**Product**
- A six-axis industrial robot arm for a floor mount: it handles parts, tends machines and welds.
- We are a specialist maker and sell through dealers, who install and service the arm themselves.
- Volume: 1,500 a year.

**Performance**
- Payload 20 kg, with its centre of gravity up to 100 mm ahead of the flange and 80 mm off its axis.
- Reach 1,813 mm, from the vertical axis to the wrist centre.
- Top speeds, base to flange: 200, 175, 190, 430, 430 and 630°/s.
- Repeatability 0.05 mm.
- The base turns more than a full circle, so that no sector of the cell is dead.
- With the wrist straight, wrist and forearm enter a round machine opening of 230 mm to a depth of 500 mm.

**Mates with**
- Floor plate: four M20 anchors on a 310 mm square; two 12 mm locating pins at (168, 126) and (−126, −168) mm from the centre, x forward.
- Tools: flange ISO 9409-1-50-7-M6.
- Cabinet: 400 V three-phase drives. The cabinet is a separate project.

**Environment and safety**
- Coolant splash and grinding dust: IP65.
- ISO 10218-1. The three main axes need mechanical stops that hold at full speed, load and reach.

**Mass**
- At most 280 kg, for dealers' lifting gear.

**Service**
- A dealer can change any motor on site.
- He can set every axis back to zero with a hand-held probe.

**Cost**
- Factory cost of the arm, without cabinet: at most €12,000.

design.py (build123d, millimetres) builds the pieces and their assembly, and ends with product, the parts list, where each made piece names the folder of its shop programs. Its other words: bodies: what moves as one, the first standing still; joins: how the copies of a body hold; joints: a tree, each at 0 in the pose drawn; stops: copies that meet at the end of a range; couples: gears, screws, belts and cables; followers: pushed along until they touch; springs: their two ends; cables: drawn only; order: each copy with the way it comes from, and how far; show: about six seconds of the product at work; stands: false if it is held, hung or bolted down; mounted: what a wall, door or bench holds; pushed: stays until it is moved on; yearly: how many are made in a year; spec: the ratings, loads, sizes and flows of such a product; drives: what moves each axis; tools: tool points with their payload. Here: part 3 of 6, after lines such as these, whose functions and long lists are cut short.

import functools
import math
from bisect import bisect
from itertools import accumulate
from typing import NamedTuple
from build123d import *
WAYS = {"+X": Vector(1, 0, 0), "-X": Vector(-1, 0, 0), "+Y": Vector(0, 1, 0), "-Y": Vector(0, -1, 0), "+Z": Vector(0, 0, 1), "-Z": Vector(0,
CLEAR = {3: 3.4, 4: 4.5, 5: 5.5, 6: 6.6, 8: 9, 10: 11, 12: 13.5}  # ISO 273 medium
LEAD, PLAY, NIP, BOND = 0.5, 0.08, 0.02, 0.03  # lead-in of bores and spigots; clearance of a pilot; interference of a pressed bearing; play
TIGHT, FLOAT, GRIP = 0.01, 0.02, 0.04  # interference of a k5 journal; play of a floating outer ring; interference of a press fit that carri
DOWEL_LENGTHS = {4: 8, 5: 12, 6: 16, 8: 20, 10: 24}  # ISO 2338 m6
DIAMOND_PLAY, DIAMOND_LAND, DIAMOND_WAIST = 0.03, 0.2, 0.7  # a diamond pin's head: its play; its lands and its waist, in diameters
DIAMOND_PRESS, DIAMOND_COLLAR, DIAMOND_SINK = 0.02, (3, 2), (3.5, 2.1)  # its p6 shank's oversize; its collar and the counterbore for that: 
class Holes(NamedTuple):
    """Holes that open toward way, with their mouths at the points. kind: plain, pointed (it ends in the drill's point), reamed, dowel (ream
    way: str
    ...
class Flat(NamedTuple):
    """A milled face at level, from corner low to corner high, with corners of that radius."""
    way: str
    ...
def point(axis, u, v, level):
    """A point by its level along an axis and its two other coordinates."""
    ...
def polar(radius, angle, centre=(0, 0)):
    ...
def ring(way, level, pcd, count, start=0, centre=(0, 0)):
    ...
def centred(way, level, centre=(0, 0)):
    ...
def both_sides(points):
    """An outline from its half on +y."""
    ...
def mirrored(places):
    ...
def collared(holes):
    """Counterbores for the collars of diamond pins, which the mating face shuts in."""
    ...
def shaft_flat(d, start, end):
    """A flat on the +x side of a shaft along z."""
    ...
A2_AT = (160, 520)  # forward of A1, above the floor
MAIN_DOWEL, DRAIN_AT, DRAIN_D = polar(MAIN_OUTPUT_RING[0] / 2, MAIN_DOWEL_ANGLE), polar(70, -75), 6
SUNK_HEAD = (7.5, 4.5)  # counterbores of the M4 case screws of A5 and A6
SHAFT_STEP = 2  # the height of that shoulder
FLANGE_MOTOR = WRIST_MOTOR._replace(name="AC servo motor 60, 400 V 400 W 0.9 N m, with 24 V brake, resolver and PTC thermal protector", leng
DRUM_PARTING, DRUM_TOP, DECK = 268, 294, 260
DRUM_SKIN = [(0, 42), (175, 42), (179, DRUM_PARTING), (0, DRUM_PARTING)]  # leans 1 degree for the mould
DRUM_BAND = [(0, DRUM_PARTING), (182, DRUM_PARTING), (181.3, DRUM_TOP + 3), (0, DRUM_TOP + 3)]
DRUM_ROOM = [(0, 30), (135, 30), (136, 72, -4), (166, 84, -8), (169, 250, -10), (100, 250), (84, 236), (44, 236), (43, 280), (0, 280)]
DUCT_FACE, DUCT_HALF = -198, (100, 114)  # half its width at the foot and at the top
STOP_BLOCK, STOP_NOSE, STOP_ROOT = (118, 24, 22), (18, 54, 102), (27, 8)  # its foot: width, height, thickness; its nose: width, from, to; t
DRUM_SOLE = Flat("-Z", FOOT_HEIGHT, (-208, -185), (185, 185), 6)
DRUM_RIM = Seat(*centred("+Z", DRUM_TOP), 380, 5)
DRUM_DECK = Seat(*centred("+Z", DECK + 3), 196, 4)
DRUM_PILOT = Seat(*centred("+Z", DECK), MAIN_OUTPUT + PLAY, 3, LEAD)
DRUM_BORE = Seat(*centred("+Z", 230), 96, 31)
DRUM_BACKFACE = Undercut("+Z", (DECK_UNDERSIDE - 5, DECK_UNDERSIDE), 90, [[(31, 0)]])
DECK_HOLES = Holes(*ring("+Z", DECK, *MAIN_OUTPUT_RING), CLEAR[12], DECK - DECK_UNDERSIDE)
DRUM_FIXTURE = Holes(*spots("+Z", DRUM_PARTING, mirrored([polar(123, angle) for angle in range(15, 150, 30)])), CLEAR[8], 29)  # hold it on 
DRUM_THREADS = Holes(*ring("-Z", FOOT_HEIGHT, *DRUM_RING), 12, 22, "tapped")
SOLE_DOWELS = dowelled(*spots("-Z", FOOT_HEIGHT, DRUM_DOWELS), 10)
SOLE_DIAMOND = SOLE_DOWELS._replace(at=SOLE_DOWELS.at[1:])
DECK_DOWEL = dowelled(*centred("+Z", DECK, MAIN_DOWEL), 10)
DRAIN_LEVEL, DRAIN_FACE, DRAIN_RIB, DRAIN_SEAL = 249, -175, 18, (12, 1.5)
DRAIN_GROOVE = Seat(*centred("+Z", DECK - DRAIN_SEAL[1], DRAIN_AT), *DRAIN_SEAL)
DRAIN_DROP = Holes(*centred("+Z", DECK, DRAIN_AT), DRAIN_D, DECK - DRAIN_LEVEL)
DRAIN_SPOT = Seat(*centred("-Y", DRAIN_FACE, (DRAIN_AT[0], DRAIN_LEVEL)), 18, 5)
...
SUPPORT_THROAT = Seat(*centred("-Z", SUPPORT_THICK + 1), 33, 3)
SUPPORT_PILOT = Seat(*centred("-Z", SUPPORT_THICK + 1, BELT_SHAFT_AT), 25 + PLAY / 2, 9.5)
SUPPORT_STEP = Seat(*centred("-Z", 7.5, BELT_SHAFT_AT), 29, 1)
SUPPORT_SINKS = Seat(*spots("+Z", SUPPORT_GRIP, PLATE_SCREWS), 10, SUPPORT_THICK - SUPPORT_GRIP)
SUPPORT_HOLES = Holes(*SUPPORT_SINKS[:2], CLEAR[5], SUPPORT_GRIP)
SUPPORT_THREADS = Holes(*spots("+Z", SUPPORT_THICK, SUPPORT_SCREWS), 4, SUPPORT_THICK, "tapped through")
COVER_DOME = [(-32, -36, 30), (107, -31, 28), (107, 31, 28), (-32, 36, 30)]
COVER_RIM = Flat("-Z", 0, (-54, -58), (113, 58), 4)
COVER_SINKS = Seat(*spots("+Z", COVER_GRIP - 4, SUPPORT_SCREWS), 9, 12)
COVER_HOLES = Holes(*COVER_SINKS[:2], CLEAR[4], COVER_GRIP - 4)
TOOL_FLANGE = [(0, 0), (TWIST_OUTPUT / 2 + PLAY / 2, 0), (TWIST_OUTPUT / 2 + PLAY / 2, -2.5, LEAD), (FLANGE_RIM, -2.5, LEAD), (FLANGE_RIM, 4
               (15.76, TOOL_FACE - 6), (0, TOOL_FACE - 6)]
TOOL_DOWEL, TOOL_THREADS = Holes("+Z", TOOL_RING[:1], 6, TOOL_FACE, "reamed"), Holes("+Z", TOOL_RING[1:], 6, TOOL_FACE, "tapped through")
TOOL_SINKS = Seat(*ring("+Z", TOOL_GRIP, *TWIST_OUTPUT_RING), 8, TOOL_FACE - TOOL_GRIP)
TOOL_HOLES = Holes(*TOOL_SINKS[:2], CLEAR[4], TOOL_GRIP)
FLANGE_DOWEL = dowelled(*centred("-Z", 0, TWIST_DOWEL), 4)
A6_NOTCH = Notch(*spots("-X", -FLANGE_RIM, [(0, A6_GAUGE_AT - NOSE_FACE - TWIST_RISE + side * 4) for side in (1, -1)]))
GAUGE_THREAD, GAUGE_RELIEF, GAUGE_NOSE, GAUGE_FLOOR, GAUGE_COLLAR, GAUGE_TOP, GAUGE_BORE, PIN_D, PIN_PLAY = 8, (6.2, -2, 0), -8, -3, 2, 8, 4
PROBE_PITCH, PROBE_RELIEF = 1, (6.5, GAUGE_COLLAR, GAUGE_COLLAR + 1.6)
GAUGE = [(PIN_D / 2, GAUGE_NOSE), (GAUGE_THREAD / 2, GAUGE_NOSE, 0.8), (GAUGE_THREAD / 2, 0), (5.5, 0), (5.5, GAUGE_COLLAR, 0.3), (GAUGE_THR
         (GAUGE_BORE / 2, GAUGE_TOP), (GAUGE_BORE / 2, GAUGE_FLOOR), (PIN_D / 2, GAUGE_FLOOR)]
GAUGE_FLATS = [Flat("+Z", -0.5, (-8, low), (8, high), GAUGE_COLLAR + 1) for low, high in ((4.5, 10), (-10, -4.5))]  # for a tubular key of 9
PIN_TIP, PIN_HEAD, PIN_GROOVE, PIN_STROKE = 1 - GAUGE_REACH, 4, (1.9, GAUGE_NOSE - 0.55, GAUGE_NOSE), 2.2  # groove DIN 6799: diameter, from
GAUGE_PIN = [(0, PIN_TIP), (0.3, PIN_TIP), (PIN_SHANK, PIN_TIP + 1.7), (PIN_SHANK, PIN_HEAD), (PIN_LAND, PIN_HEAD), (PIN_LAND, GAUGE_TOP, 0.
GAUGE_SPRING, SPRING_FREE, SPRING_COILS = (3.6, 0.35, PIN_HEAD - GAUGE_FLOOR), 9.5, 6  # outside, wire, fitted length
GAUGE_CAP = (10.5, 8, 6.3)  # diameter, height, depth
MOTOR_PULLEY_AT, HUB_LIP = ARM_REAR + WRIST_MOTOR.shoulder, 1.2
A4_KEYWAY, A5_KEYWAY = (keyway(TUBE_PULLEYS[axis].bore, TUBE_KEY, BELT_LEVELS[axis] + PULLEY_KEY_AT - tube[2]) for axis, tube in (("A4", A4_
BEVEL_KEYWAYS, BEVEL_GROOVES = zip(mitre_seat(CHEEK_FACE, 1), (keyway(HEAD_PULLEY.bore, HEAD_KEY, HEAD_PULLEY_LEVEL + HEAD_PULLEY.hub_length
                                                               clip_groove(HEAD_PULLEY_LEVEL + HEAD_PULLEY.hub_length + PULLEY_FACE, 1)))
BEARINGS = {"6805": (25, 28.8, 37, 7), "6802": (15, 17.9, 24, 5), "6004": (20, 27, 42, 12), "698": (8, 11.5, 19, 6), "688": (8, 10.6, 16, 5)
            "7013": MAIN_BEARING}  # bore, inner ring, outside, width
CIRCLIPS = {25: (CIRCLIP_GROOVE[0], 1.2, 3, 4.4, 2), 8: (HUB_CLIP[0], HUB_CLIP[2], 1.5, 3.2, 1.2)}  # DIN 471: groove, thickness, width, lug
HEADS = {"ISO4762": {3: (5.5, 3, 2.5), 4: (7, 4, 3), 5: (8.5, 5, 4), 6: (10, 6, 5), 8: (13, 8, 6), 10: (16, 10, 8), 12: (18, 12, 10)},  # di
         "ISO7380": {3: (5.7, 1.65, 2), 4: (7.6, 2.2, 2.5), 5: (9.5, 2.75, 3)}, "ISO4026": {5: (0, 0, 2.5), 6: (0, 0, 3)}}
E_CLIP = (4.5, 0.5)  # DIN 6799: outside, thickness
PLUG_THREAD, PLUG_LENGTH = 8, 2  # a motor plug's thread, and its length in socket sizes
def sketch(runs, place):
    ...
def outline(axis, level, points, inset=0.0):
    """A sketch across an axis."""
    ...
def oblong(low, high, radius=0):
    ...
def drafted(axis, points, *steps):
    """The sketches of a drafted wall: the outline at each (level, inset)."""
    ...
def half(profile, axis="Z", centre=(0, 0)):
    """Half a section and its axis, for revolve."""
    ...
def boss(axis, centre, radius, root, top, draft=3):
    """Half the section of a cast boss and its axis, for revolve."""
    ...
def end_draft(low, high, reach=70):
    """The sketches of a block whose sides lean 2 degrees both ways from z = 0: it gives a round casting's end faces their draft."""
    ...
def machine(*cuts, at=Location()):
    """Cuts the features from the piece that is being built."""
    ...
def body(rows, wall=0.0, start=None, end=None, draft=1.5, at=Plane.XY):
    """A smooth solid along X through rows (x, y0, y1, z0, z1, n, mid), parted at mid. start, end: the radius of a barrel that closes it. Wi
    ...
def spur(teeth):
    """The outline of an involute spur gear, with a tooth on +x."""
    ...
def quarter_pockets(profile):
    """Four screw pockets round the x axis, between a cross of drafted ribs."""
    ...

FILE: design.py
@functools.cache
def drum_blank():
    with BuildPart() as blank:
        revolve(*half(DRUM_SKIN))
        loft([outline("Z", level, oblong((DUCT_FACE - stock, -wide), (-100, wide), 5)) for level, wide, stock in ((42, DUCT_HALF[0], 1.8), (DRUM_PARTING, DUCT_HALF[1], 6))], ruled=True)
        revolve(*half(DRUM_BAND))
        revolve(*half([(0, DRUM_PARTING), (169, DRUM_PARTING, -4), (170.5, DRUM_TOP + 4), (0, DRUM_TOP + 4)]), mode=Mode.SUBTRACT)
        with BuildPart():  # boss of the stop block, with its pocket cast small
            revolve(*half([(115, DRUM_PARTING), (176, DRUM_PARTING), (176, DRUM_TOP + 3), (116, DRUM_TOP + 3)]))
            loft(drafted("Z", oblong((-190, -72), (-100, 72), 6), (DRUM_PARTING, 0), (DRUM_TOP + 3, 1.2)), ruled=True, mode=Mode.INTERSECT)
        loft(drafted("Z", oblong(STOP_BLOCK_FLAT.low, STOP_BLOCK_FLAT.high, 8), (STOP_BLOCK_FLAT.level + 2.5, 3.5), (DRUM_TOP + 4, 2.5)), ruled=True, mode=Mode.SUBTRACT)
    return blank.part


def drum_room():
    with BuildPart() as room:
        revolve(*half(DRUM_ROOM))
        loft(drafted("X", oblong((-78, 78), (78, 238), 14), (-120, -3), (DUCT_FACE - 12, 0)), ruled=True)  # duct
        rib = oblong((DRAIN_AT[0] - DRAIN_RIB / 2, -180), (DRAIN_AT[0] + DRAIN_RIB / 2, -78))
        loft(drafted("Z", rib, (DRAIN_LEVEL - DRAIN_RIB / 2, 0), (DECK, -1)), ruled=True, mode=Mode.SUBTRACT)
    return room.part

def make_base_drum():
    with BuildPart() as drum:
        add(drum_blank())
        add(drum_room(), mode=Mode.SUBTRACT)
        machine(DRUM_FIXTURE, DRUM_SOLE, DRUM_THREADS, DRUM_RIM, DRUM_DECK._replace(height=6), DRUM_PILOT, DRUM_BORE, DRUM_BACKFACE, DECK_HOLES, DUCT_FLAT, DUCT_THREADS, STOP_BLOCK_FLAT, STOP_BLOCK_THREADS)
        machine(SOLE_DOWELS, collared(SOLE_DIAMOND), DECK_DOWEL, collared(DECK_DOWEL), DRAIN_GROOVE, DRAIN_DROP, DRAIN_SPOT, DRAIN_PLUG, DRAIN_WAY, A1_NOTCH, DUCT_SPARES, DRUM_SPARE_SPOT, DRUM_SPARE)
    return drum.part


@functools.cache
def box_blank():
    with BuildPart() as blank:
        loft(drafted("Z", BOX_PLAN, (-2.5, 0), (BOX_DEPTH + 2.5, 1)), ruled=True)
        loft(drafted("Z", BOX_OPENING, (-3, 1.5), (BOX_DEPTH + 3, 0)), ruled=True, mode=Mode.SUBTRACT)
        machine(BOX_FRONT._replace(level=2.5, height=20), at=LEAN)
    return blank.part


def make_connection_box():
    with BuildPart() as box:
        add(box_blank())
        machine(BOX_BACK, BOX_SINKS, BOX_HOLES)
        machine(BOX_FRONT, BOX_THREADS, at=LEAN)
    return box.part


def box_plate(windows, screws, clearance, *holes):
    with BuildPart() as plate:
        with BuildSketch():
            add(outline("Z", 0, BOX_PLAN, 2))
            with Locations(*windows):
                RectangleRounded(*POWER_WINDOW, 3, mode=Mode.SUBTRACT)
            with Locations([(p.X, p.Y) for p in screws.at]):
                Circle(clearance / 2, mode=Mode.SUBTRACT)
        extrude(amount=PLATE_THICK, dir=(0, 0, 1))
        machine(*holes)
    return plate.part


def make_gland_plate():
    return box_plate(GLANDS_AT.values(), BOX_HOLES, CLEAR[6], GLAND_THREADS)


def make_connector_plate():
    return box_plate([POWER_INLET], BOX_THREADS, CLEAR[5], Holes(*centred("+Z", PLATE_THICK, DATA_INLET), DATA_WINDOW, PLATE_THICK), POWER_THREADS, DATA_THREADS, EARTH_THREAD, SPACER_THREADS, PLATE_PORTS)


def make_resolver_board():
    with BuildPart() as board:
        with BuildSketch():
            Rectangle(*BOARD_SIZE)
            with Locations(BOARD_SCREWS):
                Circle(1.6, mode=Mode.SUBTRACT)
        extrude(amount=BOARD_THICK)
    return board.part


def make_stop_block():
    with BuildPart() as block:
        extrude(outline("Y", -STOP_BLOCK[1] / 2, STOP_BLOCK_PLAN), STOP_BLOCK[1], (0, 1, 0))
        machine(STOP_BLOCK_HOLES)
    return block.part


# ---------------------------------------------------------------- column


@functools.cache
def column_blank():
    x, z = A2_MOTOR_AT
    with BuildPart() as blank:
        revolve(*half(COLUMN_HUB))
        loft(drafted("Y", oblong((-PAD_HALF - 4, 285), (PAD_HALF + 4, 327)), (-PAD_FACE - 3, 4), (0, 0), (PAD_FACE + 3, 4)), ruled=True)  # side pads
        loft(drafted("Y", oblong((160, 285), (FRONT_PAD[0], 323)), (-FRONT_PAD[1], 1), (0, 0), (FRONT_PAD[1], 1)), ruled=True)
        with BuildPart():  # bosses for the screws of the stop posts
            loft(drafted("Y", oblong((120, 285), (POSTS[0][0] + 18.5, 325.5)), (-100, 2), (0, 0), (100, 2)), ruled=True)
            extrude(outline("Z", 280, both_sides([(135, POSTS[0][1] + 20), (POSTS[0][0] + 17, POSTS[0][1] + 16, 16), (POSTS[0][0] + 20, 10)])), 50, (0, 0, 1), mode=Mode.INTERSECT)
        loft(drafted("Y", oblong((-200, PLATE_UNDERSIDE - 5.6), (200, 410)), (-200, 4), (0, 0), (200, 4)), ruled=True, mode=Mode.INTERSECT)  # draft of the underside
        add(body(COLUMN_NECK, draft=2, at=Plane((0, 0, 0), (0, 0, 1), (0, 1, 0))))
        revolve(*half(SHOULDER, "Y", A2_AT))
        loft(drafted("Y", oblong((x - 64, z - 64), (x + 64, z + 64), 13), (-12, 0.5), (0, 0), (A2_MOTOR_PAD.level + 3, 1.5)), ruled=True)  # seat of the A2 motor
        pedestal = [(0, 65, 405), (56, 63.5, 403.5), (64, 57, 403)]  # of the A1 motor: y, half its length, top
        loft([outline("Y", side * y, oblong((-MOTOR_OFFSET - long, 316), (-MOTOR_OFFSET + long, top))) for side, rows in ((-1, pedestal[:0:-1]), (1, pedestal)) for y, long, top in rows], ruled=True)
        loft(drafted("Y", oblong((-58, 316), (-32, COLUMN_CLIP_LEVEL + 4), 3), (-70, 0), (COLUMN_CLIP_AT[1] - 13, 1.7)), ruled=True)  # ear of the conduit's clip
        loft(drafted("Y", oblong((-216, 298), (-170, 319), 3), (-14, 0.6), (0, 0), (14, 0.6)), ruled=True)  # index lug: it stands over the stop block when A1 is at zero
        loft(drafted("Y", [(180, 600, 6), (267, 560, 6), (265, 637, 14), (180, 641, 6)], (-40, 1.2), (0, 0), (16, 0.5)), ruled=True)  # lug of the A2 gauge
        for at in OIL_PLUGS:
            revolve(*boss("Y", at, 14.5, 44, OIL_PLUG_FACE + 2))
        loft(drafted("Y", HOLDER_PAD, (0, -1.5), (HOLDER_SEAT - 2.5, 0)), ruled=True)
        for at in JUNCTION_SCREWS:
            revolve(*boss("Y", at, 9, 50, JUNCTION_FACE + 2))
        revolve(*boss("Y", A1_PLUG_AT, 15, -55, A1_PLUG_FACE - 2))
        loft(drafted("Y", NECK_SCOOP, (22, 1.5), (90, -1.5)), ruled=True, mode=Mode.SUBTRACT)
    return blank.part


def stage_room(roof):
    """The oil room of a spur stage, measured from the reducer's seat, with the pinion on -x."""
    with BuildPart() as room:
        revolve(*half(GEAR_ROOM + roof))
        revolve(*half(PINION_ROOM, "Z", A1_MOTOR_AT))
    return room.part


A1_STAGE = Pos(0, 0, A1_SEAT)
A2_STAGE = Location(Plane(point("Y", *A2_AT, A2_SEAT), point("Y", *polar(1, A2_MOTOR_DROP), 0), WAYS["+Y"]))


def column_rooms():
    with BuildPart() as lower:
        add(A1_STAGE * stage_room([(27, 65), (26.5, 90), (0, 90)]))
        loft([outline("Z", level, oblong(low, high, 12)) for level, low, high in NECK_ROOM], ruled=True)
        revolve(*boss("Y", (A2_STOP_BORES.at[0].X, A2_STOP_BORES.at[0].Z), 12, -34, 0, 8), mode=Mode.SUBTRACT)  # boss for the stop holder's forward screw
    with BuildPart() as upper:
        add(A2_STAGE * stage_room([(84, 72), (0, 86)]))
        revolve(*boss("Y", (A2_MOTOR_THREADS.at[0].X, A2_MOTOR_THREADS.at[0].Z), 10, 54, 33, 8), mode=Mode.SUBTRACT)  # boss that keeps the motor's thread over the gear out of the oil
    return [lower.part, upper.part]


def make_column():
    with BuildPart() as column:
        add(column_blank())
        add(column_rooms(), mode=Mode.SUBTRACT)
        machine(COLUMN_FIXTURE, COLUMN_SOLE, A1_FLANGE_ROOM, A1_PILOT, A1_THREADS, TUBE_SPOT, TUBE_SEAT, POST_SINKS, *POST_FITS, POST_SCOOPS, A1_GAUGE_SPOT, A1_GAUGE)
        machine(A1_MOTOR_PAD, A1_MOTOR_PILOT, A1_MOTOR_THREADS, COLUMN_CLIP_PAD, COLUMN_CLIP, *PLUG_RELIEFS)
        machine(A2_FLANGE_ROOM, A2_PILOT, A2_THREADS, A2_STOP_FACE, A2_STOP_BORES, A2_STOP_THREADS, A1_PLUG_SPOT, A1_PLUG)
        machine(A2_MOTOR_PAD, A2_MOTOR_PILOT, A2_MOTOR_THREADS, OIL_PLUG_SPOTS, OIL_PLUG_THREADS, A2_GAUGE_SPOT, A2_GAUGE, JUNCTION_SPOTS, JUNCTION_THREADS, *PAD_FLATS, *PAD_FIELDS, *PAD_THREADS)
    return column.part


def make_centre_gear():
    with BuildPart() as gear:
        revolve(*half(GEAR_BLANK))
        extrude(spur(GEAR_TEETH), GEAR_WIDTH, (0, 0, 1), mode=Mode.INTERSECT)
        machine(GEAR_SINKS, GEAR_HOLES)
    return gear.part


def make_motor_pinion():
    with BuildPart() as pinion:
        revolve(*half(PINION_BLANK))
        extrude(spur(PINION_TEETH), PINION_LENGTH, (0, 0, 1), mode=Mode.INTERSECT)
        with BuildSketch():
            Rectangle(PINION_KEYWAY[1], PINION_KEYWAY[0], align=(Align.MIN, Align.CENTER))
        extrude(amount=PINION_LENGTH, mode=Mode.SUBTRACT)
        machine(PINION_THREAD)
    return pinion.part


def make_guide_tube():
    with BuildPart() as tube:
        revolve(*half(GUIDE_TUBE))
    return tube.part


def make_stop_post():
    with BuildPart() as post:
        extrude(outline("Z", 0, POST_PLAN), POST[2], (0, 0, 1))
        machine(POST_CHANNEL, POST_BORE)
    return post.part


def bar_plan(width, angle):
    """The sketch of a strip along the bar's arc."""
    with BuildSketch() as plan:
        SlotArc(Edge.make_three_point_arc(*(polar(BAR_RADIUS, turn) for turn in (-angle, 0, angle))), width)
    return plan.face()


def make_stop_bar():
    with BuildPart() as bar:
        extrude(bar_plan(BAR_WIDTH, POST_ANGLE), BAR_THICK, (0, 0, 1))
        machine(BAR_THREADS)
    return bar.part


def finger_blank():
    with BuildPart() as blank:
        extrude(outline("Z", SHOE_LOW, SHOE), SHOE_TOP - SHOE_LOW, (0, 0, 1))
        extrude(outline("Z", LEG_END, oblong((SHOE_BACK, -LEG_HALF), (LEG_FRONT, LEG_HALF))), SHOE_LOW - LEG_END, (0, 0, 1))
        extrude(outline("Y", 0, FINGER_SIDE), 50, both=True, mode=Mode.INTERSECT)
        extrude(outline("Z", LEG_END, oblong(*TOE, 1)), BOOT_HEIGHT, (0, 0, 1))
    return blank.part


def make_stop_finger():
    with BuildPart() as finger:
        add(finger_blank())
        extrude(outline("Y", 0, oblong(*SHOE_SLOT)), 50, both=True, mode=Mode.SUBTRACT)
        machine(LINER_HOLES)
    return finger.part


def make_stop_liner():
    """The lower one; the upper one is the same, turned over."""
    with BuildPart() as liner:
        extrude(outline("Z", -LINER_WALL, LINER), LINER_HEIGHT, (0, 0, 1))
        extrude(Pos(0, 0, -SHOE_PLAY) * bar_plan(BAR_WIDTH + 2 * SHOE_PLAY, POST_ANGLE), LINER_HEIGHT, (0, 0, 1), mode=Mode.SUBTRACT)
        with BuildSketch(Plane.XY.offset(-LINER_WALL)):
            with Locations((BAR_RADIUS, 0)):
                Circle((LINER_STUD[0] - PLAY) / 2)
        extrude(amount=-LINER_STUD[1])
    return liner.part


def make_stop_boot():
    with BuildPart() as boot:
        extrude(outline("Z", 0, oblong(*BOOT, 1)), BOOT_HEIGHT, (0, 0, 1))
        extrude(outline("Z", 0, oblong(*TOE, 1)), BOOT_HEIGHT, (0, 0, 1), mode=Mode.SUBTRACT)
    return boot.part


def make_stop_holder():
    with BuildPart() as holder:
        extrude(outline("Z", 0, HOLDER), BUFFER[1], (0, 0, 1))
        machine(HOLDER_SINKS, HOLDER_BORES)
    return holder.part


def make_stop_buffer():
    with BuildPart() as buffer:
        with BuildSketch():
            Rectangle(*BUFFER[:2])
        extrude(amount=BUFFER[2])
    return buffer.part


# ---------------------------------------------------------------- link arm


@functools.cache
def link_blank():
    with BuildPart() as blank:
        add(body(LINK_ROWS, **LINK_ENDS))
        for centre, near, face, far in (((0, 0), 86, SHOULDER_FACE, 87), (A3_AT, 62, ELBOW_FACE, 66)):
            with BuildPart():  # bosses for the reducer and the cover
                revolve(*boss("Y", centre, near - 0.2, face - 28, face + 9))
                revolve(*boss("Y", centre, far - 0.2, LINK_BACK + 24, LINK_BACK - 6))
                loft(end_draft((centre[0] - 110, LINK_BACK - 4.8), (centre[0] + 110, face + 7.8), 100), ruled=True, mode=Mode.INTERSECT)
        for at in LINK_CLIPS_AT:
            revolve(*boss("Y", at, 10, -156, LINK_BACK - 2, 8))
        loft([outline("Z", z, oblong(low, high, 5)) for z, low, high in FIN], ruled=True)
        loft(drafted("Z", LUG, (-24, 1), (0, 0), (24, 1)), ruled=True)
    return blank.part


@functools.cache
def link_room():
    with BuildPart() as room:
        add(body(LINK_ROWS, LINK_WALL, **LINK_ENDS))
        for centre, radius, floor, rim in (((0, 0), 71, SHOULDER_FACE - SHOULDER_GRIP - 2, 100), (A3_AT, 50, ELBOW_FACE - ELBOW_GRIP - 2, 74)):
            revolve(*half([(0, -80), (rim + 14, -80), (rim, floor), (0, floor)], "Y", centre), mode=Mode.SUBTRACT)  # floor for the reducer's screws
            revolve(*half([(0, -180), (rim + 14, -180), (rim, -149), (0, -149)], "Y", centre), mode=Mode.SUBTRACT)  # rim for the cover's screws
            revolve(*half([(0, -140), (radius, -140), (radius, -180), (0, -180)], "Y", centre))
        for at in LINK_CLIPS_AT:
            revolve(*boss("Y", at, 7, -165, -149, 25), mode=Mode.SUBTRACT)
        loft(drafted("Y", FIN_PAD, (FIN_PAD_LEVEL, 0), (FIN_BACK.at[0].Y, -FIN_PAD_TAPER)), ruled=True, mode=Mode.SUBTRACT)
    return room.part


def make_link_arm():
    with BuildPart() as link:
        add(link_blank())
        add(link_room(), mode=Mode.SUBTRACT)
        machine(*LINK_BOSSES, *LINK_PILOTS, *LINK_DOWELS, *map(collared, LINK_DOWELS), OIL_WAY_GROOVE, LINK_SPOTS, *LINK_BACKS, *LINK_OPENINGS, *LINK_HOLES, *COVER_THREADS, LINK_CLIP_SPOTS, LINK_CLIPS)
        extrude([outline("Y", FIN_BACK.at[0].Y, face) for face in FIN_FACES], FIN_BACK.height, (0, 1, 0), mode=Mode.SUBTRACT)
        machine(FIN_FLAT, FIN_BACK, A2_NOTCH, LUG_FLAT, LUG_FACES, A3_NOTCH)
        machine(*LINK_FIXTURE, *LINK_FIXTURE_SINKS)
    return link.part


def round_cover(diameter, pcd, count):
    with BuildPart() as cover:
        with BuildSketch():
            Circle(diameter / 2)
            with PolarLocations(pcd / 2, count):
                Circle(CLEAR[5] / 2, mode=Mode.SUBTRACT)
        extrude(amount=COVER_THICK)
    return cover.part


def make_shoulder_cover():
    return round_cover(SHOULDER_COVER, *SHOULDER_COVER_RING)


def make_elbow_cover():
    return round_cover(ELBOW_COVER, *ELBOW_COVER_RING)


# ---------------------------------------------------------------- arm

ACROSS = Plane((0, 0, 0), (1, 0, 0), (0, 1, 0))  # the arm housing is parted on its upright middle plane

@functools.cache
def arm_blank():
    with BuildPart() as blank:
        add(body(ARM_ROWS, draft=1.2, at=ACROSS))
        loft([outline("Y", y, oblong((ARM_REAR - stock, -30), (-40, 30))) for y, stock in ((-92, 2.3), (0, 4.5), (92, 2.3))], ruled=True)  # stock on the motors' face
        revolve(*half([(0, 297), (66, 297), (68.5, 300), (68.5, ARM_FRONT + 2), (44, ARM_FRONT + 6), (0, ARM_FRONT + 6)], "X"))
        add(quarter_pockets(ARM_POCKET), mode=Mode.SUBTRACT)
        revolve(*half(ELBOW_RING, "Y", ELBOW_AT))
        revolve(*boss("Y", A3_STOP_AT, 23, -10, RIM_FACE - 2.5, 1.5))
        loft(drafted("Y", GAUGE_EAR, (0, 0), (RIM_FACE - 3, 1.5)), ruled=True)
        loft(drafted("Y", GUSSET, (0, 0), (BRACKET_LEVEL - 2, 0.8)), ruled=True)
        loft(drafted("Y", ARM_NECK, (0, 0), (-58, 2)), ruled=True)
        for x in LOAD_PADS:
            loft([outline("Y", y, oblong((x - wide, 20), (x + wide, LOAD_PAD_TOP + stock))) for y, wide, stock in ((-52, 9, 2), (0, 10.5, 3.5), (52, 9, 2))], ruled=True)
        for at in SIDE_BOSSES:
            revolve(*boss("Y", at, 11, 50, SIDE_BOSS_FACE + 2, 8))
        for x, z in ARM_CLIPS_AT:
            loft(drafted("Y", oblong((x - 9, z - 9), (x + 9, z + 24), 8), (0, 0), (ARM_CLIP_FACE + 2, 1.5)), ruled=True)
    return blank.part


@functools.cache
def arm_room():
    with BuildPart() as room:
        add(body(ARM_ROOM_ROWS, draft=1.2, at=ACROSS))
        revolve(*half([(0, 0), (15.5, 0), (15.5, 18), (22, 24.5), (22, 240), (45, 240), (45, ARM_FRONT + 12), (0, ARM_FRONT + 12)], "X"))
        extrude(outline("X", BELT_ROOM[0], oblong((-92, -27), (92, 27), 26.9)), BELT_ROOM[1] - BELT_ROOM[0], (1, 0, 0))
        for at in WRIST_MOTORS_AT.values():
            revolve(*half([(0, ARM_REAR - 12), (22.5, ARM_REAR - 12), (22.5, -30), (0, -30)], "X", at))
        extrude(outline("Z", 20, oblong((-35, -41), (8, 41), 8)), 36, (0, 0, 1))  # window for the belts
    return room.part


def elbow_room():
    with BuildPart() as room:
        revolve(*half(ELBOW_ROOM, "Y", ELBOW_AT))
    return room.part


def make_arm_housing():
    with BuildPart() as arm:
        add(arm_blank())
        add([arm_room(), elbow_room()], mode=Mode.SUBTRACT)
        machine(ARM_REAR_FLAT, *WRIST_MOTOR_PILOTS.values(), *WRIST_MOTOR_THREADS.values(), A4_BEARING_SEAT, ARM_FRONT_FLAT, ARM_PILOT, ARM_BACKFACES, ARM_HOLES, LID_FLAT, LID_THREADS, *LOAD_FLATS, LOAD_THREADS)
        machine(ARM_DOWEL, A3_PLUG_SPOTS, A3_PLUGS, A3_OIL_WAYS, A3_GAUGE_STEP, A3_GAUGE_SPOT, A3_GAUGE)
        machine(MOTOR_PLATE_RECESS, MOTOR_PLATE_THREADS, SIDE_SPOTS, SIDE_THREADS, ARM_CLIP_SPOT, ARM_CLIP, SUPPLY_SPOTS, *SUPPLY_THREADS)
        machine(ELBOW_RIM, RIM_SPOTS, A3_FLANGE_ROOM, A3_PILOT, A3_THREADS, A3_STOP_BORE, A3_STOP_THREAD, BRACKET_SPOT, BRACKET_THREADS, ARM_SPARE_SPOT, ARM_SPARE)
    return arm.part


def make_elbow_stop_sleeve():
    with BuildPart() as sleeve:
        revolve(*half(ELBOW_SLEEVE))
    return sleeve.part


def make_elbow_stop_buffer():
    bore, outside, length = ELBOW_BUFFER
    with BuildPart() as buffer:
        with BuildSketch():
            Circle(outside / 2)
            Circle(bore / 2, mode=Mode.SUBTRACT)
        extrude(amount=length)
    return buffer.part


def make_motor_plate():
    with BuildPart() as plate:
        revolve(*half(MOTOR_PLATE))
        machine(MOTOR_PLATE_GROOVE, MOTOR_PLATE_SINKS, MOTOR_PLATE_HOLES, A3_MOTOR_THREADS)
    return plate.part


def make_belt_lid():
    with BuildPart() as lid:
        with BuildSketch():
            with Locations((LID_AT, 0)):
                RectangleRounded(*LID, 7)
            with Locations(LID_SCREWS):
                Circle(CLEAR[4] / 2, mode=Mode.SUBTRACT)
        extrude(amount=COVER_THICK)
    return lid.part


def make_conduit_bracket():
    with BuildPart() as bracket:
        with BuildSketch():
            add(outline("Z", 0, BRACKET))
            with Locations(BRACKET_SCREWS):
                Circle(CLEAR[6] / 2, mode=Mode.SUBTRACT)
            with Locations(FITTING_AT):
                Circle(16.25, mode=Mode.SUBTRACT)  # for M32
        extrude(amount=BRACKET_THICK, dir=(0, 0, 1))
    return bracket.part


def make_motor_spacer():
    with BuildPart() as spacer:
        with BuildSketch():
            RectangleRounded(FLANGE_MOTOR.side, FLANGE_MOTOR.side, 5)
        extrude(amount=SPACER_LENGTH + SPACER_SPIGOT)
        machine(SPACER_FACE, SPACER_BEARING, SPACER_PILOT, SPACER_ROOM, SPACER_HOLES)
    return spacer.part


def make_coupling():
    with BuildPart() as coupling:
        revolve(*half(COUPLING))
        with BuildSketch():
            Rectangle(SQUARE_SOCKET, SQUARE_SOCKET)
        extrude(amount=COUPLING_LENGTH, mode=Mode.SUBTRACT)
        machine(COUPLING_THREAD)
    return coupling.part


def tapered(diameter, length):
    """The outside of a shaft with a lead-in at each end."""
    r, (drop, run) = diameter / 2, TAPER
    return [(r - drop, 0), (r, run), (r, length - run), (r - drop, length)]


def a4_tube_seats():
    """The ground outside of its rear end: the pulley's seat, then the journal."""
    d, start, end = A4_JOURNAL[0], A4_JOURNAL[1] - A4_TUBE[2], A4_JOURNAL[2] - A4_TUBE[2]
    return [*tapered(d - SLIDE, end)[:2], ((d - SLIDE) / 2, start - 1), ((d + TIGHT) / 2, start), ((d + TIGHT) / 2, end)]


def a5_tube_seats():
    """The ground outsides of its ends: the journal and the press fit."""
    journal, spigot, length = A5_JOURNAL[0] + TIGHT, TUBE_JOINT[0] + GRIP, A5_TUBE[3] - A5_TUBE[2]
    return [(journal / 2, 0), (journal / 2, A5_JOURNAL[2] - A5_TUBE[2])], [(spigot / 2, length - TUBE_JOINT[1]), (spigot / 2, length)]


def front_tube_sockets():
    """The ground insides of its ends, each with a lead-in."""
    r, depth, length, (drop, run) = TUBE_JOINT[0] / 2, FRONT_SOCKETS[0].depth, FRONT_TUBE[3] - FRONT_TUBE[2], SOCKET_TAPER
    return [(r + drop, 0), (r, run), (r, depth)], [(r, length - depth), (r, length - run), (r + drop, length)]


def make_a4_tube():
    (d, wall, start, end), seats = A4_TUBE, a4_tube_seats()
    with BuildPart() as tube:
        revolve(*half([(d / 2 - wall, 0), *seats, (d / 2, seats[-1][1]), (d / 2, end - start), (d / 2 - wall, end - start)]))
        machine(A4_SOCKET, A4_KEYWAY)
    return tube.part


def make_a5_tube():
    (d, wall, start, end), (journal, spigot) = A5_TUBE, a5_tube_seats()
    with BuildPart() as tube:
        revolve(*half([(d / 2 - wall, 0), *journal, (d / 2, journal[-1][1]), (d / 2, spigot[0][1]), *spigot, (d / 2 - wall, end - start)]))
        machine(TUBE_NEEDLE_SEAT, TUBE_NEEDLE_WAY, A5_KEYWAY)
    return tube.part


def make_a5_front_tube():
    (d, wall, start, end), (rear, front) = FRONT_TUBE, front_tube_sockets()
    with BuildPart() as tube:
        revolve(*half([*tapered(d - 2 * SLIDE, end - start), *front[::-1], (d / 2 - wall, front[0][1]), (d / 2 - wall, rear[-1][1]), *rear[::-1]]))
    return tube.part


def make_a6_rod():
    with BuildPart() as rod:
        revolve(*half([(0, 0), *tapered(A6_ROD[0], A6_ROD[2] - A6_ROD[1]), (0, A6_ROD[2] - A6_ROD[1])]))
        with BuildSketch():  # the square that the coupling drives
            Circle(A6_ROD[0])
            Rectangle(SQUARE, SQUARE, mode=Mode.SUBTRACT)
        extrude(amount=SQUARE_LENGTH, mode=Mode.SUBTRACT)
        revolve(*groove(*ROD_GROOVE, A6_ROD[0]), mode=Mode.SUBTRACT)
        machine(ROD_KEYWAY)
    return rod.part


def make_rod_collar():
    with BuildPart() as rod_collar:
        revolve(*half(ROD_COLLAR))
    return rod_collar.part


def make_a4_housing():
    with BuildPart() as housing:
        revolve(*half(A4_HOUSING))
        machine(A4_HOUSING_THREADS, A4_HOUSING_DOWEL, A4_CASE_SINKS, A4_CASE_HOLES, A4_GAUGE_WINDOW, A4_PLUG_SPOT, A4_PLUG)
    return housing.part


def make_band():
    with BuildPart() as band:
        revolve(*half(BAND))
        machine(A4_THREADS, RETAINER_THREADS, A4_GAUGE_SPOT, A4_GAUGE)
    return band.part


def make_bearing_retainer():
    with BuildPart() as retainer:
        revolve(*half(RETAINER))
        machine(RETAINER_HOLES)
    return retainer.part


def make_clamp_ring():
    with BuildPart() as clamp:
        revolve(*half(CLAMP_RING))
        machine(CLAMP_HOLES, CLAMP_DOWEL, A4_NOTCH)
    return clamp.part


def make_a4_spindle():
    with BuildPart() as spindle:
        revolve(*half(SPINDLE))
        machine(SPINDLE_SINKS, SPINDLE_HOLES, SPINDLE_THREADS, *SPINDLE_DOWELS)
    return spindle.part


def make_a4_flange():
    with BuildPart() as flange:
        revolve(*half(A4_FLANGE))
        machine(A4_FLANGE_HOLES)
    return flange.part


# ---------------------------------------------------------------- forearm and wrist


@functools.cache
def forearm_blank():
    with BuildPart() as blank:
        revolve(*half(FOREARM_SKIN, "X"))
        loft(end_draft((FOREARM_FACE - 6.5, -70), (FOREARM_END + 4.5, 70)), ruled=True, mode=Mode.INTERSECT)
        add(quarter_pockets([(r, x - 3 * (r > 60 and x < 660)) for r, x in FOREARM_POCKET]), mode=Mode.SUBTRACT)
    return blank.part


def forearm_room():
    with BuildPart() as room:
        revolve(*half(FOREARM_ROOM, "X"))
    return room.part


def make_forearm():
    with BuildPart() as forearm:
        add(forearm_blank())
        add(forearm_room(), mode=Mode.SUBTRACT)
        machine(FOREARM_TAIL, FOREARM_RECESS, FOREARM_BACKFACE, FOREARM_REAR_HOLES, FOREARM_FRONT, FOREARM_PILOT, FOREARM_BACKFACES, FOREARM_HOLES, *FOREARM_DOWELS)
    return forearm.part


@functools.cache
def wrist_blank():
    with BuildPart() as blank:
        revolve(*half(WRIST_NECK, "X"))
        with BuildPart():
            revolve(*half(WRIST_DRUM, "Y"))
            loft(end_draft((-70, CHEEK_FACE - 3.5), (70, A5_SEAT + 4.3)), ruled=True, mode=Mode.INTERSECT)
        loft(end_draft((WRIST_REAR - 8, -70), (70, 70)), ruled=True, mode=Mode.INTERSECT)
        for side in (1, -1):  # two scoops, with a rib between them
            loft(drafted("Z", WRIST_SCOOP, (side * 4, 0), (side * 50, -2)), ruled=True, mode=Mode.SUBTRACT)
    return blank.part


def wrist_room():
    with BuildPart() as room:
        revolve(*half(WRIST_NECK_ROOM, "X"))
        revolve(*half(WRIST_DRUM_ROOM, "Y"))
    return room.part


def make_wrist_body():
    with BuildPart() as wrist:
        add(wrist_blank())
        add(wrist_room(), mode=Mode.SUBTRACT)
        machine(WRIST_TAIL, WRIST_SPIGOT, NECK_RECESS, NECK_BORE, NECK_THREADS, WRIST_THREADS, A5_FACE, A5_PILOT, A5_THREADS, CROSS_FACE, CROSS_BORE, CROSS_THREADS)
        machine(WRIST_DOWEL, NOTCH_PIN_HOLE, *WRIST_PLUG_SPOTS, *WRIST_PLUGS)
    return wrist.part


def make_neck_cartridge():
    with BuildPart() as cartridge:
        revolve(*half(NECK_CARTRIDGE))
        machine(NECK_HOLES)
    return cartridge.part


def groove(diameter, start, end, top):
    return half([(diameter / 2, start), (top, start), (top, end), (diameter / 2, end)])


def make_a5_shaft():
    with BuildPart() as shaft:
        revolve(*half(A5_SHAFT))
        revolve(*groove(*CIRCLIP_GROOVE, 13), mode=Mode.SUBTRACT)
        machine(A5_SHAFT_KEYWAY)
    return shaft.part


def make_bevel_cartridge():
    with BuildPart() as cartridge:
        revolve(*half(BEVEL_CARTRIDGE))
        machine(BEVEL_SINKS, BEVEL_HOLES)
    return cartridge.part


def make_bevel_shaft():
    with BuildPart() as shaft:
        revolve(*half(BEVEL_SHAFT))
        for sizes in BEVEL_GROOVES:
            revolve(*groove(*sizes, SMALL_MITRE.bore), mode=Mode.SUBTRACT)
        machine(*BEVEL_KEYWAYS)
    return shaft.part


@functools.cache
def frame_blank():
    with BuildPart() as blank:
        add(body(CHEEK_ROWS, start=57, draft=2.5))
        add(body(NOSE_ROWS, start=8))
        for rear, side in ((68, 33), (58, 19)):  # foot for the support plate and the cartridge
            loft(drafted("Z", oblong((rear, -42.5), (109, -23), 4), (-side, 0.03 * side), (0, 0), (side, 0.03 * side)), ruled=True)
        revolve(*half([(0, 104), (39, 104), (41.2, 108), (41.2, 115), (0, 115)], "X"))
        loft(end_draft((-70, -70), (NOSE_FACE + 4, 100)), ruled=True, mode=Mode.INTERSECT)
    return blank.part

def make_swivel_frame():
    with BuildPart() as frame:
        add(frame_blank())
        machine(FRAME_INSIDE, FRAME_PILOT, FRAME_FOOT, BELT_SHAFT_BORE, BELT_SHAFT_THREADS, PLATE_THREADS, CHEEK_GROOVE, CHEEK_HOLES, A5_GAUGE_SPOT, A5_GAUGE)
        machine(CHEEK_DOWEL, GAUGE_POCKET, HEAD_FILL, HEAD_OIL_WAY, GAUGE_PLATE_THREADS, HEAD_SCOOP, HEAD_DRAIN, FRAME_FRONT, A6_PILOT, A6_BORE, A6_THREADS)
    return frame.part


def make_support_plate():
    with BuildPart() as plate:
        extrude(outline("Z", 0, SUPPORT_OUTLINE), SUPPORT_THICK, (0, 0, 1))
        extrude(outline("Z", 0, SUPPORT_FIELD), FIELD_DEPTH, (0, 0, 1), mode=Mode.SUBTRACT)
        machine(TONGUE_RELIEF, SUPPORT_POCKETS, SUPPORT_BEARING, SUPPORT_THROAT, SUPPORT_STEP, SUPPORT_PILOT, SUPPORT_SINKS, SUPPORT_HOLES, SUPPORT_THREADS, IDLER_THREAD, A6_GAUGE)
    return plate.part


def make_idler_eccentric():
    with BuildPart() as eccentric:
        revolve(*half(ECCENTRIC))
        machine(*ECCENTRIC_FLATS, ECCENTRIC_HOLE)
    return eccentric.part


@functools.cache
def cover_blank():
    with BuildPart() as blank:
        loft(drafted("Z", SUPPORT_PLAN, (-2, 0), (COVER_GRIP - 4, 0.5), (COVER_GRIP - 2, 2.5)), ruled=True)
        loft(drafted("Z", COVER_DOME, (2, -1.5), (COVER_HEIGHT - 3, 0), (COVER_HEIGHT, 3)), ruled=True)
    return blank.part


def cover_room():
    with BuildPart() as room:
        loft(drafted("Z", COVER_DOME, (-14, COVER_WALL), (-2, COVER_WALL - 1.5), (COVER_HEIGHT - COVER_WALL - 1.5, COVER_WALL), (COVER_HEIGHT - COVER_WALL, COVER_WALL + 1.5)), ruled=True)
    return room.part


def make_belt_cover():
    with BuildPart() as cover:
        add(cover_blank())
        add(cover_room(), mode=Mode.SUBTRACT)
        machine(COVER_RIM, COVER_SINKS, COVER_HOLES)
    return cover.part


def make_tool_flange():
    with BuildPart() as flange:
        revolve(*half(TOOL_FLANGE))
        machine(TOOL_SINKS, TOOL_HOLES, TOOL_THREADS, TOOL_DOWEL, FLANGE_DOWEL, A6_NOTCH)
    return flange.part


def make_gauge_cartridge():
    with BuildPart() as gauge:
        revolve(*half(GAUGE))
        for relief in (GAUGE_RELIEF, PROBE_RELIEF):
            revolve(*groove(*relief, 4.5), mode=Mode.SUBTRACT)
        machine(*GAUGE_FLATS)
    return gauge.part


def make_gauge_pin():
    with BuildPart() as pin:
        revolve(*half(GAUGE_PIN))
        revolve(*groove(*PIN_GROOVE, PIN_D), mode=Mode.SUBTRACT)
    return pin.part


def make_gauge_spring():
    outside, wire, length = GAUGE_SPRING
    with BuildPart() as spring:
        revolve(*half(collar(outside - 2 * wire, outside, 0, length)))
    return spring.part


def make_notch_pin():
    with BuildPart() as pin:
        revolve(*half(NOTCH_PIN_PROFILE))
        machine(A5_NOTCH)
    return pin.part


def make_gauge_plate():
    with BuildPart() as plate:
        with BuildSketch():
            SlotOverall(GAUGE_PLATE[1], GAUGE_PLATE[0], rotation=90)
            Circle(4.1, mode=Mode.SUBTRACT)
            with Locations(mirrored([(0, GAUGE_PLATE_SCREW)])):
                Circle(CLEAR[3] / 2, mode=Mode.SUBTRACT)
        extrude(amount=GAUGE_PLATE[2])
    return plate.part


# ---------------------------------------------------------------- bought parts


def turned(profile, *cuts):
    with BuildPart() as part:
        revolve(*half(profile))
        machine(*cuts)
    return part.part


def collar(bore, outside, low, high):
    return [(bore / 2, low), (outside / 2, low), (outside / 2, high), (bore / 2, high)]


def hexagon(level, across, height, mode=Mode.ADD):
    extrude(outline("Z", level, [polar(across / math.sqrt(3), 60 * k) for k in range(6)]), height, (0, 0, 1), mode=mode)


def make_reducer_case(reducer, sunk=False):
    holes = reducer.case_holes
    sinks = [Holes(holes.way, holes.at, *SUNK_HEAD)] if sunk else []
    return turned(reducer.case, holes, *sinks, *reducer.case_ports)


def make_reducer_output(reducer):
    return turned(reducer.output, reducer.output_holes, *reducer.output_ports)


def make_reducer_input(reducer, key=None, seat=None, clip=None):
    with BuildPart() as shaft:
        revolve(*half(reducer.input))
        machine(*filter(None, (reducer.input_holes, seat)))
        if clip:
            revolve(*groove(*clip, SMALL_MITRE.bore), mode=Mode.SUBTRACT)
        if key:
            extrude(outline("Z", 6, oblong((0, -key[0] / 2 - 0.02), (key[1] + 0.3, key[0] / 2 + 0.02))), 30, (0, 0, 1), mode=Mode.SUBTRACT)
    return shaft.part


def servo_room(motor):
    """The bore of a motor's housing, and the levels at which its stator, brake and resolver begin and end."""
    front, length = -motor.flange - 4, motor.length - motor.flange - 10
    return round(0.84 * motor.side), [front - round(share * length) for share in (0, 0.03, 0.62, 0.65, 0.86, 0.89, 1)]


def make_servo_housing(motor):
    side, (level, spacing, reach, size), (pilot, rise), (bore, levels) = motor.side, motor.sockets, motor.pilot, servo_room(motor)
    with BuildPart() as housing:
        with BuildSketch():
            RectangleRounded(side, side, 0.07 * side)
        extrude(amount=-motor.length)
        chamfer(housing.edges().group_by(Axis.Z)[0], 0.02 * side)
        with BuildSketch(Plane.XY.offset(-motor.flange)):  # notches for the screws
            with GridLocations(2 * motor.notch + side, 2 * motor.notch + side, 2, 2):
                RectangleRounded(side, side, 0.07 * side)
        extrude(amount=-motor.length, mode=Mode.SUBTRACT)
        with BuildSketch(*(Plane.XY.offset(seam) for seam in (levels[1], levels[3], levels[5]))):  # seams of the end shields
            Rectangle(side + 2, side + 2)
            Rectangle(side - 1.2, side - 1.2, mode=Mode.SUBTRACT)
        extrude(amount=0.8, mode=Mode.SUBTRACT)
        revolve(*half([(0, 0), (pilot / 2, 0), (pilot / 2, rise, LEAD), (0, rise)]))
        if motor.oiled:  # groove for the O-ring
            revolve(*groove(pilot - 3.1, 2.6, 5.4, pilot), mode=Mode.SUBTRACT)
        end = -motor.length - motor.band
        if motor.band:
            loft([outline("Z", z, oblong((inset - side / 2, -motor.notch), (side / 2 - inset, motor.notch), 3)) for z, inset in ((-motor.length, 4), (end, 16))], ruled=True)
            for way in (1, -1):  # a rivet on each side
                revolve(*boss("Y", (12 - motor.notch, -2 * motor.flange), 3.5, way * (side / 2 - 1), way * (side / 2 + 1), 20))
        for diameter, length in motor.caps:
            revolve(*half([(0, end), (diameter / 2, end), (diameter / 2, end - length, 1.5), (0, end - length)]))
            end -= length
        if motor.slots:
            with BuildSketch(Plane.XY.offset(end)):
                for k in range(motor.slots):
                    SlotOverall(32 / motor.slots, 2, rotation=45 + 90 * k)
            extrude(amount=1.5, mode=Mode.SUBTRACT)
        if motor.flutes:
            with BuildSketch(Plane.XY.offset(-motor.length - 4)):
                with PolarLocations(motor.caps[0][0] / 2 + 2, motor.flutes, 15):
                    Circle(7)
            extrude(amount=-motor.caps[0][1], mode=Mode.SUBTRACT)
        with BuildSketch(Plane.XY.offset(-motor.length)):  # the rear shield's screws
            with GridLocations(1.6 * motor.notch, 0.86 * side, 2, 2):
                Circle(0.035 * side)
                RegularPolygon(0.018 * side, 6, mode=Mode.SUBTRACT)
        extrude(amount=-0.025 * side)
        with BuildSketch(Plane.YZ.offset(side / 2 + 5)):  # the screws of the sockets' flanges
            with Locations((spacing, level), (-spacing, level)), GridLocations(0.88 * size, 0.88 * size, 2, 2):
                Circle(0.08 * size)
        extrude(amount=1.5)
        for y in (spacing, -spacing):  # angled sockets for power and resolver
            extrude(outline("X", side / 2 - 1, oblong((y - 0.55 * size, level - 0.55 * size), (y + 0.55 * size, level + 0.55 * size), 2)), 6, (1, 0, 0))
            revolve(*half([(0, side / 2), (size / 2, side / 2), (size / 2, reach + size / 2, -size / 4), (0, reach + size / 2)], "X", (y, level)))
            revolve(*half([(0, level - size / 2 - 2), (size / 2 - 1.5, level - size / 2 - 2, 1), (size / 2 - 1.5, level + size / 2 + PLUG_THREAD, LEAD), (0, level + size / 2 + PLUG_THREAD)], "Z", (reach, y)))
        journal = motor.shaft[0] / 2 + 0.05
        revolve(*half([(0, rise), (journal + SHAFT_STEP, rise), (journal + SHAFT_STEP, levels[0]), (bore / 2, levels[0]), (bore / 2, levels[-1]), (journal, levels[-1]), (journal, levels[-1] - 4), (0, levels[-1] - 4)]), mode=Mode.SUBTRACT)
        machine(Holes(*ring("+Z", 0, motor.pcd, 4, 45), CLEAR[motor.screw], motor.flange))
    return housing.part


def make_servo_stator(motor):
    bore, levels = servo_room(motor)
    with BuildPart() as stator:
        revolve(*half(collar(0.56 * bore + 1, bore, levels[2], levels[1])))
        with BuildSketch(Plane.XY.offset(levels[2])):  # slots of the winding
            with PolarLocations(0.38 * bore, 12):
                SlotOverall(0.14 * bore, 0.08 * bore)
        extrude(amount=levels[1] - levels[2], mode=Mode.SUBTRACT)
    return stator.part


def make_servo_brake(motor):
    bore, levels = servo_room(motor)
    return turned(collar(motor.shaft[0] + 1, bore, levels[4], levels[3]))


def make_servo_resolver(motor):
    bore, levels = servo_room(motor)
    return turned(collar(motor.shaft[0] + 1, min(52, 0.7 * bore), levels[6], levels[5]))


def make_servo_rotor(motor):
    (bore, levels), (shaft, end) = servo_room(motor), motor.shaft
    with BuildPart() as rotor:
        revolve(*half([(0, levels[-1] - 3.9), (shaft / 2, levels[-1] - 3.9), (shaft / 2, levels[2]), (0.28 * bore, levels[2]), (0.28 * bore, levels[1]), (shaft / 2 + 3, levels[1]), (shaft / 2 + 3, levels[0] - 0.1),
                       (shaft / 2 + SHAFT_STEP, levels[0] - 0.1), (shaft / 2 + SHAFT_STEP, motor.shoulder), (shaft / 2, motor.shoulder), (shaft / 2, end, LEAD), (0, end)]))
        if motor.key:
            width, top, start, stop = motor.key
            with BuildSketch(Plane.YZ):
                with Locations((0, (start + stop) / 2)):
                    SlotOverall(stop - start, width, rotation=90)
            extrude(amount=top)
        else:
            machine(shaft_flat(shaft, motor.shoulder + 1, end + 1))
    return rotor.part


def make_motor_plug(size):
    r, end = size / 2, PLUG_LENGTH * size
    with BuildPart() as plug:
        revolve(*half([(r - 1.5, 0), (r + 0.5, 0, LEAD), (r + 0.5, 0.3 * end), (r - 1, 0.3 * end), (r - 1, 0.7 * end), (r, 0.7 * end), (r, 0.9 * end), (r - 4, end), (0, end), (0, PLUG_THREAD), (r - 1.5, PLUG_THREAD)]))
        with BuildSketch():  # flats on its two nuts
            RegularPolygon(r - 0.4, 8, major_radius=False)
        extrude(amount=end, mode=Mode.INTERSECT)
    return plug.part


def mitre_point(gear, height, across=0, share=1):
    """A point of a mitre gear's tooth, by its height over the pitch cone at the heel; share: of the way out from the apex."""
    pitch, rise = gear.module * gear.teeth / 2, height / math.sqrt(2)
    return Vector(pitch + rise, across, rise - pitch) * share


def hub_keyway(wheel, start, end):
    """Cuts the keyway through the hub that is being built, on its +y side."""
    key = wheel.key
    extrude(outline("Z", start, oblong((-key.width / 2, 0), (key.width / 2, wheel.bore / 2 - key.depth + key.width + 0.2))), end - start, (0, 0, 1), mode=Mode.SUBTRACT)


def make_mitre_gear(gear, hand):
    """The apex is the origin, the hub lies below it, a tooth's heel and the set screw point along x. hand: 1 left, -1 right."""
    m, cone = gear.module, gear.module * gear.teeth / math.sqrt(2)
    toe, base = 1 - gear.width / cone, cone * math.cos(math.atan(math.tan(math.radians(20)) / math.cos(math.radians(SPIRAL))))
    involute = lambda r: math.tan(a := math.acos(min(base / r, 1))) - a
    width = lambda h: (cone + h) * ((math.pi * m - MITRE_BACKLASH) / 4 / cone + involute(cone) - involute(cone + h))
    twist = lambda share: hand * math.degrees(math.sqrt(2) * math.tan(math.radians(SPIRAL)) * math.log(share))
    flank = [(h * m, width(h * m)) for h in (-1.6, -0.6, 0.2, 1)]
    heel_root, heel_rim, toe_root, toe_rim = (mitre_point(gear, h * m, 0, share) for share in (1.015, toe - 0.015) for h in (-1.25, -2))
    with BuildPart() as mitre:
        revolve(*half([(gear.bore / 2, -gear.back), (gear.bore / 2 + HUB_LIP, -gear.back), (gear.bore / 2 + HUB_LIP, LEAD - gear.back), (gear.hub / 2, LEAD - gear.back), (gear.hub / 2, heel_rim.Z),
                       *((p.X, p.Z) for p in (heel_rim, heel_root, toe_root)), (toe_rim.X, -gear.front), (gear.bore / 2, -gear.front)]))
        tooth = Solid.make_loft([Wire.make_polygon([mitre_point(gear, h, side * w, share).rotate(Axis.Z, twist(share)) for side in (1, -1) for h, w in flank[::side]]) for share in (1, (1 + toe) / 2, toe)])
        with PolarLocations(0, gear.teeth):
            add(tooth)
        machine(hub_thread(*hub_of(gear)))
        hub_keyway(gear, -gear.back, 0)
    return mitre.part


def make_key(sizes):
    with BuildPart() as key:
        with BuildSketch():
            SlotOverall(sizes.length, sizes.width)
        extrude(amount=sizes.width)
    return key.part


def hub_thread(hub, bore, thread, level):
    return Holes(*centred("+X", hub / 2, (0, level)), thread, (hub - bore) / 2 + 1, "tapped through")


def make_hub_screw(wheel):
    """The set screw that comes with a gear or pulley, where it sits in it."""
    hub, bore, thread, level = hub_of(wheel)
    with BuildPart() as screw:
        revolve(*half([(0, bore / 2), (thread / 2, bore / 2, 0.4), (thread / 2, hub / 2 - 0.4), (0, hub / 2 - 0.4)], "X", (0, level)))
        extrude(outline("X", hub / 2 - 2.4, [polar(0.29 * thread, 60 * k, (0, level)) for k in range(6)]), 2, (1, 0, 0), mode=Mode.SUBTRACT)
    return screw.part


def hub_of(wheel):
    """Diameter and bore of a gear's or pulley's hub, and the thread and level of its set screw."""
    return wheel.hub, wheel.bore, wheel.screw[0], wheel.screw[1] * (-1 if isinstance(wheel, Mitre) else 1)


def pitch_radius(teeth):
    return teeth * BELT_PITCH / math.tau


def make_pulley(pulley):
    """T5. The hub's end lies on z = 0."""
    tip, low, high = pitch_radius(pulley.teeth) - 0.42, pulley.hub_length, pulley.hub_length + PULLEY_FACE
    cheek = 1.5 * pulley.flanged
    rim = [(tip + 2, low), (tip + 2, low + cheek), (tip, low + cheek), (tip, high - cheek), (tip + 2, high - cheek), (tip + 2, high)] if cheek else [(tip, low), (tip, high)]
    with BuildPart() as wheel:
        revolve(*half([(pulley.bore / 2, 0), (pulley.bore / 2 + HUB_LIP, 0), (pulley.bore / 2 + HUB_LIP, LEAD), (pulley.hub / 2, LEAD), (pulley.hub / 2, low), *rim, (pulley.bore / 2, high)]))
        with BuildSketch(Plane.XY.offset(low + cheek)):
            with PolarLocations(tip, pulley.teeth, 180 / pulley.teeth):
                Polygon((0.3, 1.7), (-1.95, 0.9), (-1.95, -0.9), (0.3, -1.7), align=None)
        extrude(amount=PULLEY_FACE - 2 * cheek, mode=Mode.SUBTRACT)
        machine(hub_thread(*hub_of(pulley)))
        hub_keyway(pulley, 0, high)
    return wheel.part


def make_belt(*wheels):
    """T5, clockwise round wheels of (centre, pitch radius). A gap between two teeth lies where it leaves the first."""
    pairs = list(zip(wheels, wheels[1:] + wheels[:1]))
    normals = [math.degrees(math.atan2(b[1] - a[1], b[0] - a[0]) + math.acos((ra - rb) / math.dist(a, b))) for (a, ra), (b, rb) in pairs]
    legs = [(b, rb, normal, math.dist(polar(ra, normal, a), polar(rb, normal, b)), (normal - following) % 360) for ((a, ra), (b, rb)), normal, following in zip(pairs, normals, normals[1:] + normals[:1])]
    ends = list(accumulate(run + radius * math.radians(wrap) for _, radius, _, run, wrap in legs))

    def along(s, height):
        centre, radius, normal, run, _ = legs[k := bisect(ends, s)]
        s -= [0, *ends][k] + run
        return polar(min(s, 0), normal - 90, polar(radius + height, normal - math.degrees(max(s, 0) / radius), centre))

    tooth = [(-1.325, -0.5), (-0.89, -TOOTH_TIP), (0.89, -TOOTH_TIP), (1.325, -0.5)]
    with BuildPart() as belt:
        with BuildSketch():
            add(sketch([[polar(radius + 0.5, normal - k * wrap / 2, centre) for k in (2, 1, 0)] for centre, radius, normal, _, wrap in legs[::-1]], Vector))
            Polygon(*[along((k + 0.5) * BELT_PITCH + u, h) for k in range(round(ends[-1] / BELT_PITCH)) for u, h in tooth][::-1], align=None, mode=Mode.SUBTRACT)
        extrude(amount=BELT_WIDTH / 2, both=True)
    return belt.part


@functools.cache
def make_inner_ring(number):
    bore, shoulder, _, width = BEARINGS[number]
    return turned(collar(bore, shoulder, 0, width))


@functools.cache
def make_outer_ring(number):
    _, shoulder, outside, width = BEARINGS[number]
    return turned([(shoulder / 2 + 0.1, 0), (outside / 2, 0, 0.3), (outside / 2, width, 0.3), (shoulder / 2 + 0.1, width)])


def make_shaft_seal(shaft, bore, width):
    """The air side lies on z = 0."""
    case = [(0.93, 0), (1, 0.1), (1, 0.9), (0.93, 1), (0.76, 1), (0.72, 0.95), (0.72, 0.28)]
    lip = [(0.3, 0.28), (0.25, 0.42), (0.3, 0.56), (0.41, 0.66), (0.36, 0.88), (0.3, 0.95), (0.23, 0.95), (0, 0.72), (0.2, 0.28), (0.22, 0)]
    return turned([(shaft / 2 + a * (bore - shaft) / 2, b * width) for a, b in case] + [(shaft / 2 + a * width, b * width) for a, b in lip])


def make_sealing_cap(bore, width):
    return turned([(0, 0), (bore / 2, 0, 0.7), (bore / 2, width, 0.7), (bore / 2 - 2.5, width), (bore / 2 - 2.5, 2), (0, 2)])


@functools.cache
def make_o_ring(bore, cord):
    with BuildPart() as seal:
        Torus((bore + cord) / 2, cord / 2)
    return seal.part


def make_circlip(shaft):
    floor, thick, width, lug, hole = CIRCLIPS[shaft]
    with BuildPart() as clip:
        with BuildSketch():
            with Locations((0, 0.2 * width)):
                Circle(floor / 2 + 0.8 * width)
            Rectangle(5.5 * hole, floor, align=(Align.CENTER, Align.MAX))
            Circle(floor / 2 + lug, mode=Mode.INTERSECT)
            Circle(floor / 2, mode=Mode.SUBTRACT)
            Rectangle(1.5 * hole, floor, align=(Align.CENTER, Align.MAX), mode=Mode.SUBTRACT)
            with Locations([(side * 1.75 * hole, -floor / 2 - 0.45 * lug) for side in (1, -1)]):
                Circle(hole / 2, mode=Mode.SUBTRACT)
        extrude(amount=thick)
    return clip.part


def make_needle_bearing():
    bore, outside, width = NEEDLE
    return turned([((bore + SLIDE) / 2, 0), (outside / 2, 0, 0.3), (outside / 2, width, 0.3), ((bore + SLIDE) / 2, width)])


def make_shoulder_screw(shoulder):
    (thread, reach), (head, height), (neck, run_out), down = FITTED_THREAD, FITTED_HEAD, FITTED_NECK, (Align.CENTER, Align.CENTER, Align.MAX)
    with BuildPart() as screw:
        with Locations((0, 0, shoulder + height)):
            Cylinder(head / 2, height, align=down)
        chamfer(screw.edges().group_by(Axis.Z)[-1], 0.04 * head)
        with BuildSketch(Plane.XY.offset(shoulder + height)):
            RegularPolygon(FITTED_SOCKET[0] / 2, 6, major_radius=False)
        extrude(amount=-FITTED_SOCKET[1], mode=Mode.SUBTRACT)
        with Locations((0, 0, shoulder)):
            Cylinder(0.47 * FITTED, FITTED_RELIEF, align=down)
        with Locations((0, 0, shoulder - FITTED_RELIEF)):
            Cylinder(FITTED / 2, shoulder - FITTED_RELIEF, align=down)
        chamfer(screw.edges().group_by(Axis.Z)[0], 0.03 * FITTED)
        Cylinder(neck / 2, run_out, align=down)
        with Locations((0, 0, -run_out)):
            Cylinder(thread / 2, reach - run_out, align=down)
        chamfer(screw.edges().group_by(Axis.Z)[0], 0.6 * FITTED_PITCH)
    return screw.part


@functools.cache
def make_screw(standard, thread, length):
    (head, height, key), r = HEADS[standard][thread], thread / 2
    top = {"ISO4762": [(r, 0), (head / 2, 0), (head / 2, height, 0.1 * thread)], "ISO7380": [(r, 0), (head / 2, 0), (head / 2, 0.2 * height), (0.7 * key, height)], "ISO4026": [(r, 0)]}[standard]
    with BuildPart() as screw:
        revolve(*half([(0, -length), (r, -length, 0.12 * thread), *top, (0, height)]))
        hexagon(height - 0.4 * thread, key, thread, Mode.SUBTRACT)
    return screw.part


def make_e_clip():
    (floor, *_), (outside, thick) = PIN_GROOVE, E_CLIP
    with BuildPart() as clip:
        with BuildSketch():
            Circle(outside / 2)
            Circle(floor / 2, mode=Mode.SUBTRACT)
            Rectangle(outside, 0.9 * floor, align=(Align.MIN, Align.CENTER), mode=Mode.SUBTRACT)
        extrude(amount=thick)
    return clip.part


def make_gauge_cap():
    d, height, depth = GAUGE_CAP
    return turned([(0, depth), (GAUGE_THREAD / 2, depth), (GAUGE_THREAD / 2, 0), (d / 2, 0), (d / 2, height, LEAD), (0, height)], Flat("+Z", height - 0.8, (-d, -0.6), (d, 0.6), 1))


def make_washer(bore, outside, thick):
    return turned(collar(bore, outside, 0, thick))


@functools.cache
def make_dowel(d):
    return turned([(0, 0), (d / 2, 0, 0.1 * d), (d / 2, DOWEL_LENGTHS[d], 0.1 * d), (0, DOWEL_LENGTHS[d])])


def make_diamond_pin(d):
    """A shank, a collar, and a head that is relieved to two lands, which lie on y."""
    length, r, land, waist = DOWEL_LENGTHS[d], (d - DIAMOND_PLAY) / 2, DIAMOND_LAND * d / 2, DIAMOND_WAIST * d / 2
    tip = math.sqrt(r ** 2 - land ** 2) * waist / (waist - land)
    shank, collar, low = (d + DIAMOND_PRESS) / 2, (d + DIAMOND_COLLAR[0]) / 2, length / 2 - DIAMOND_SINK[1]
    high = low + DIAMOND_COLLAR[1]
    with BuildPart() as pin:
        revolve(*half([(0, 0), (shank, 0, 0.1 * d), (shank, low), (collar, low), (collar, high), (r, high), (r, length, 0.1 * d), (0, length)]))
        with BuildSketch(Plane.XY.offset(high)):
            Circle(d)
            Polygon((waist, 0), (0, tip), (-waist, 0), (0, -tip), mode=Mode.SUBTRACT)
        extrude(amount=length - high, mode=Mode.SUBTRACT)
    return pin.part
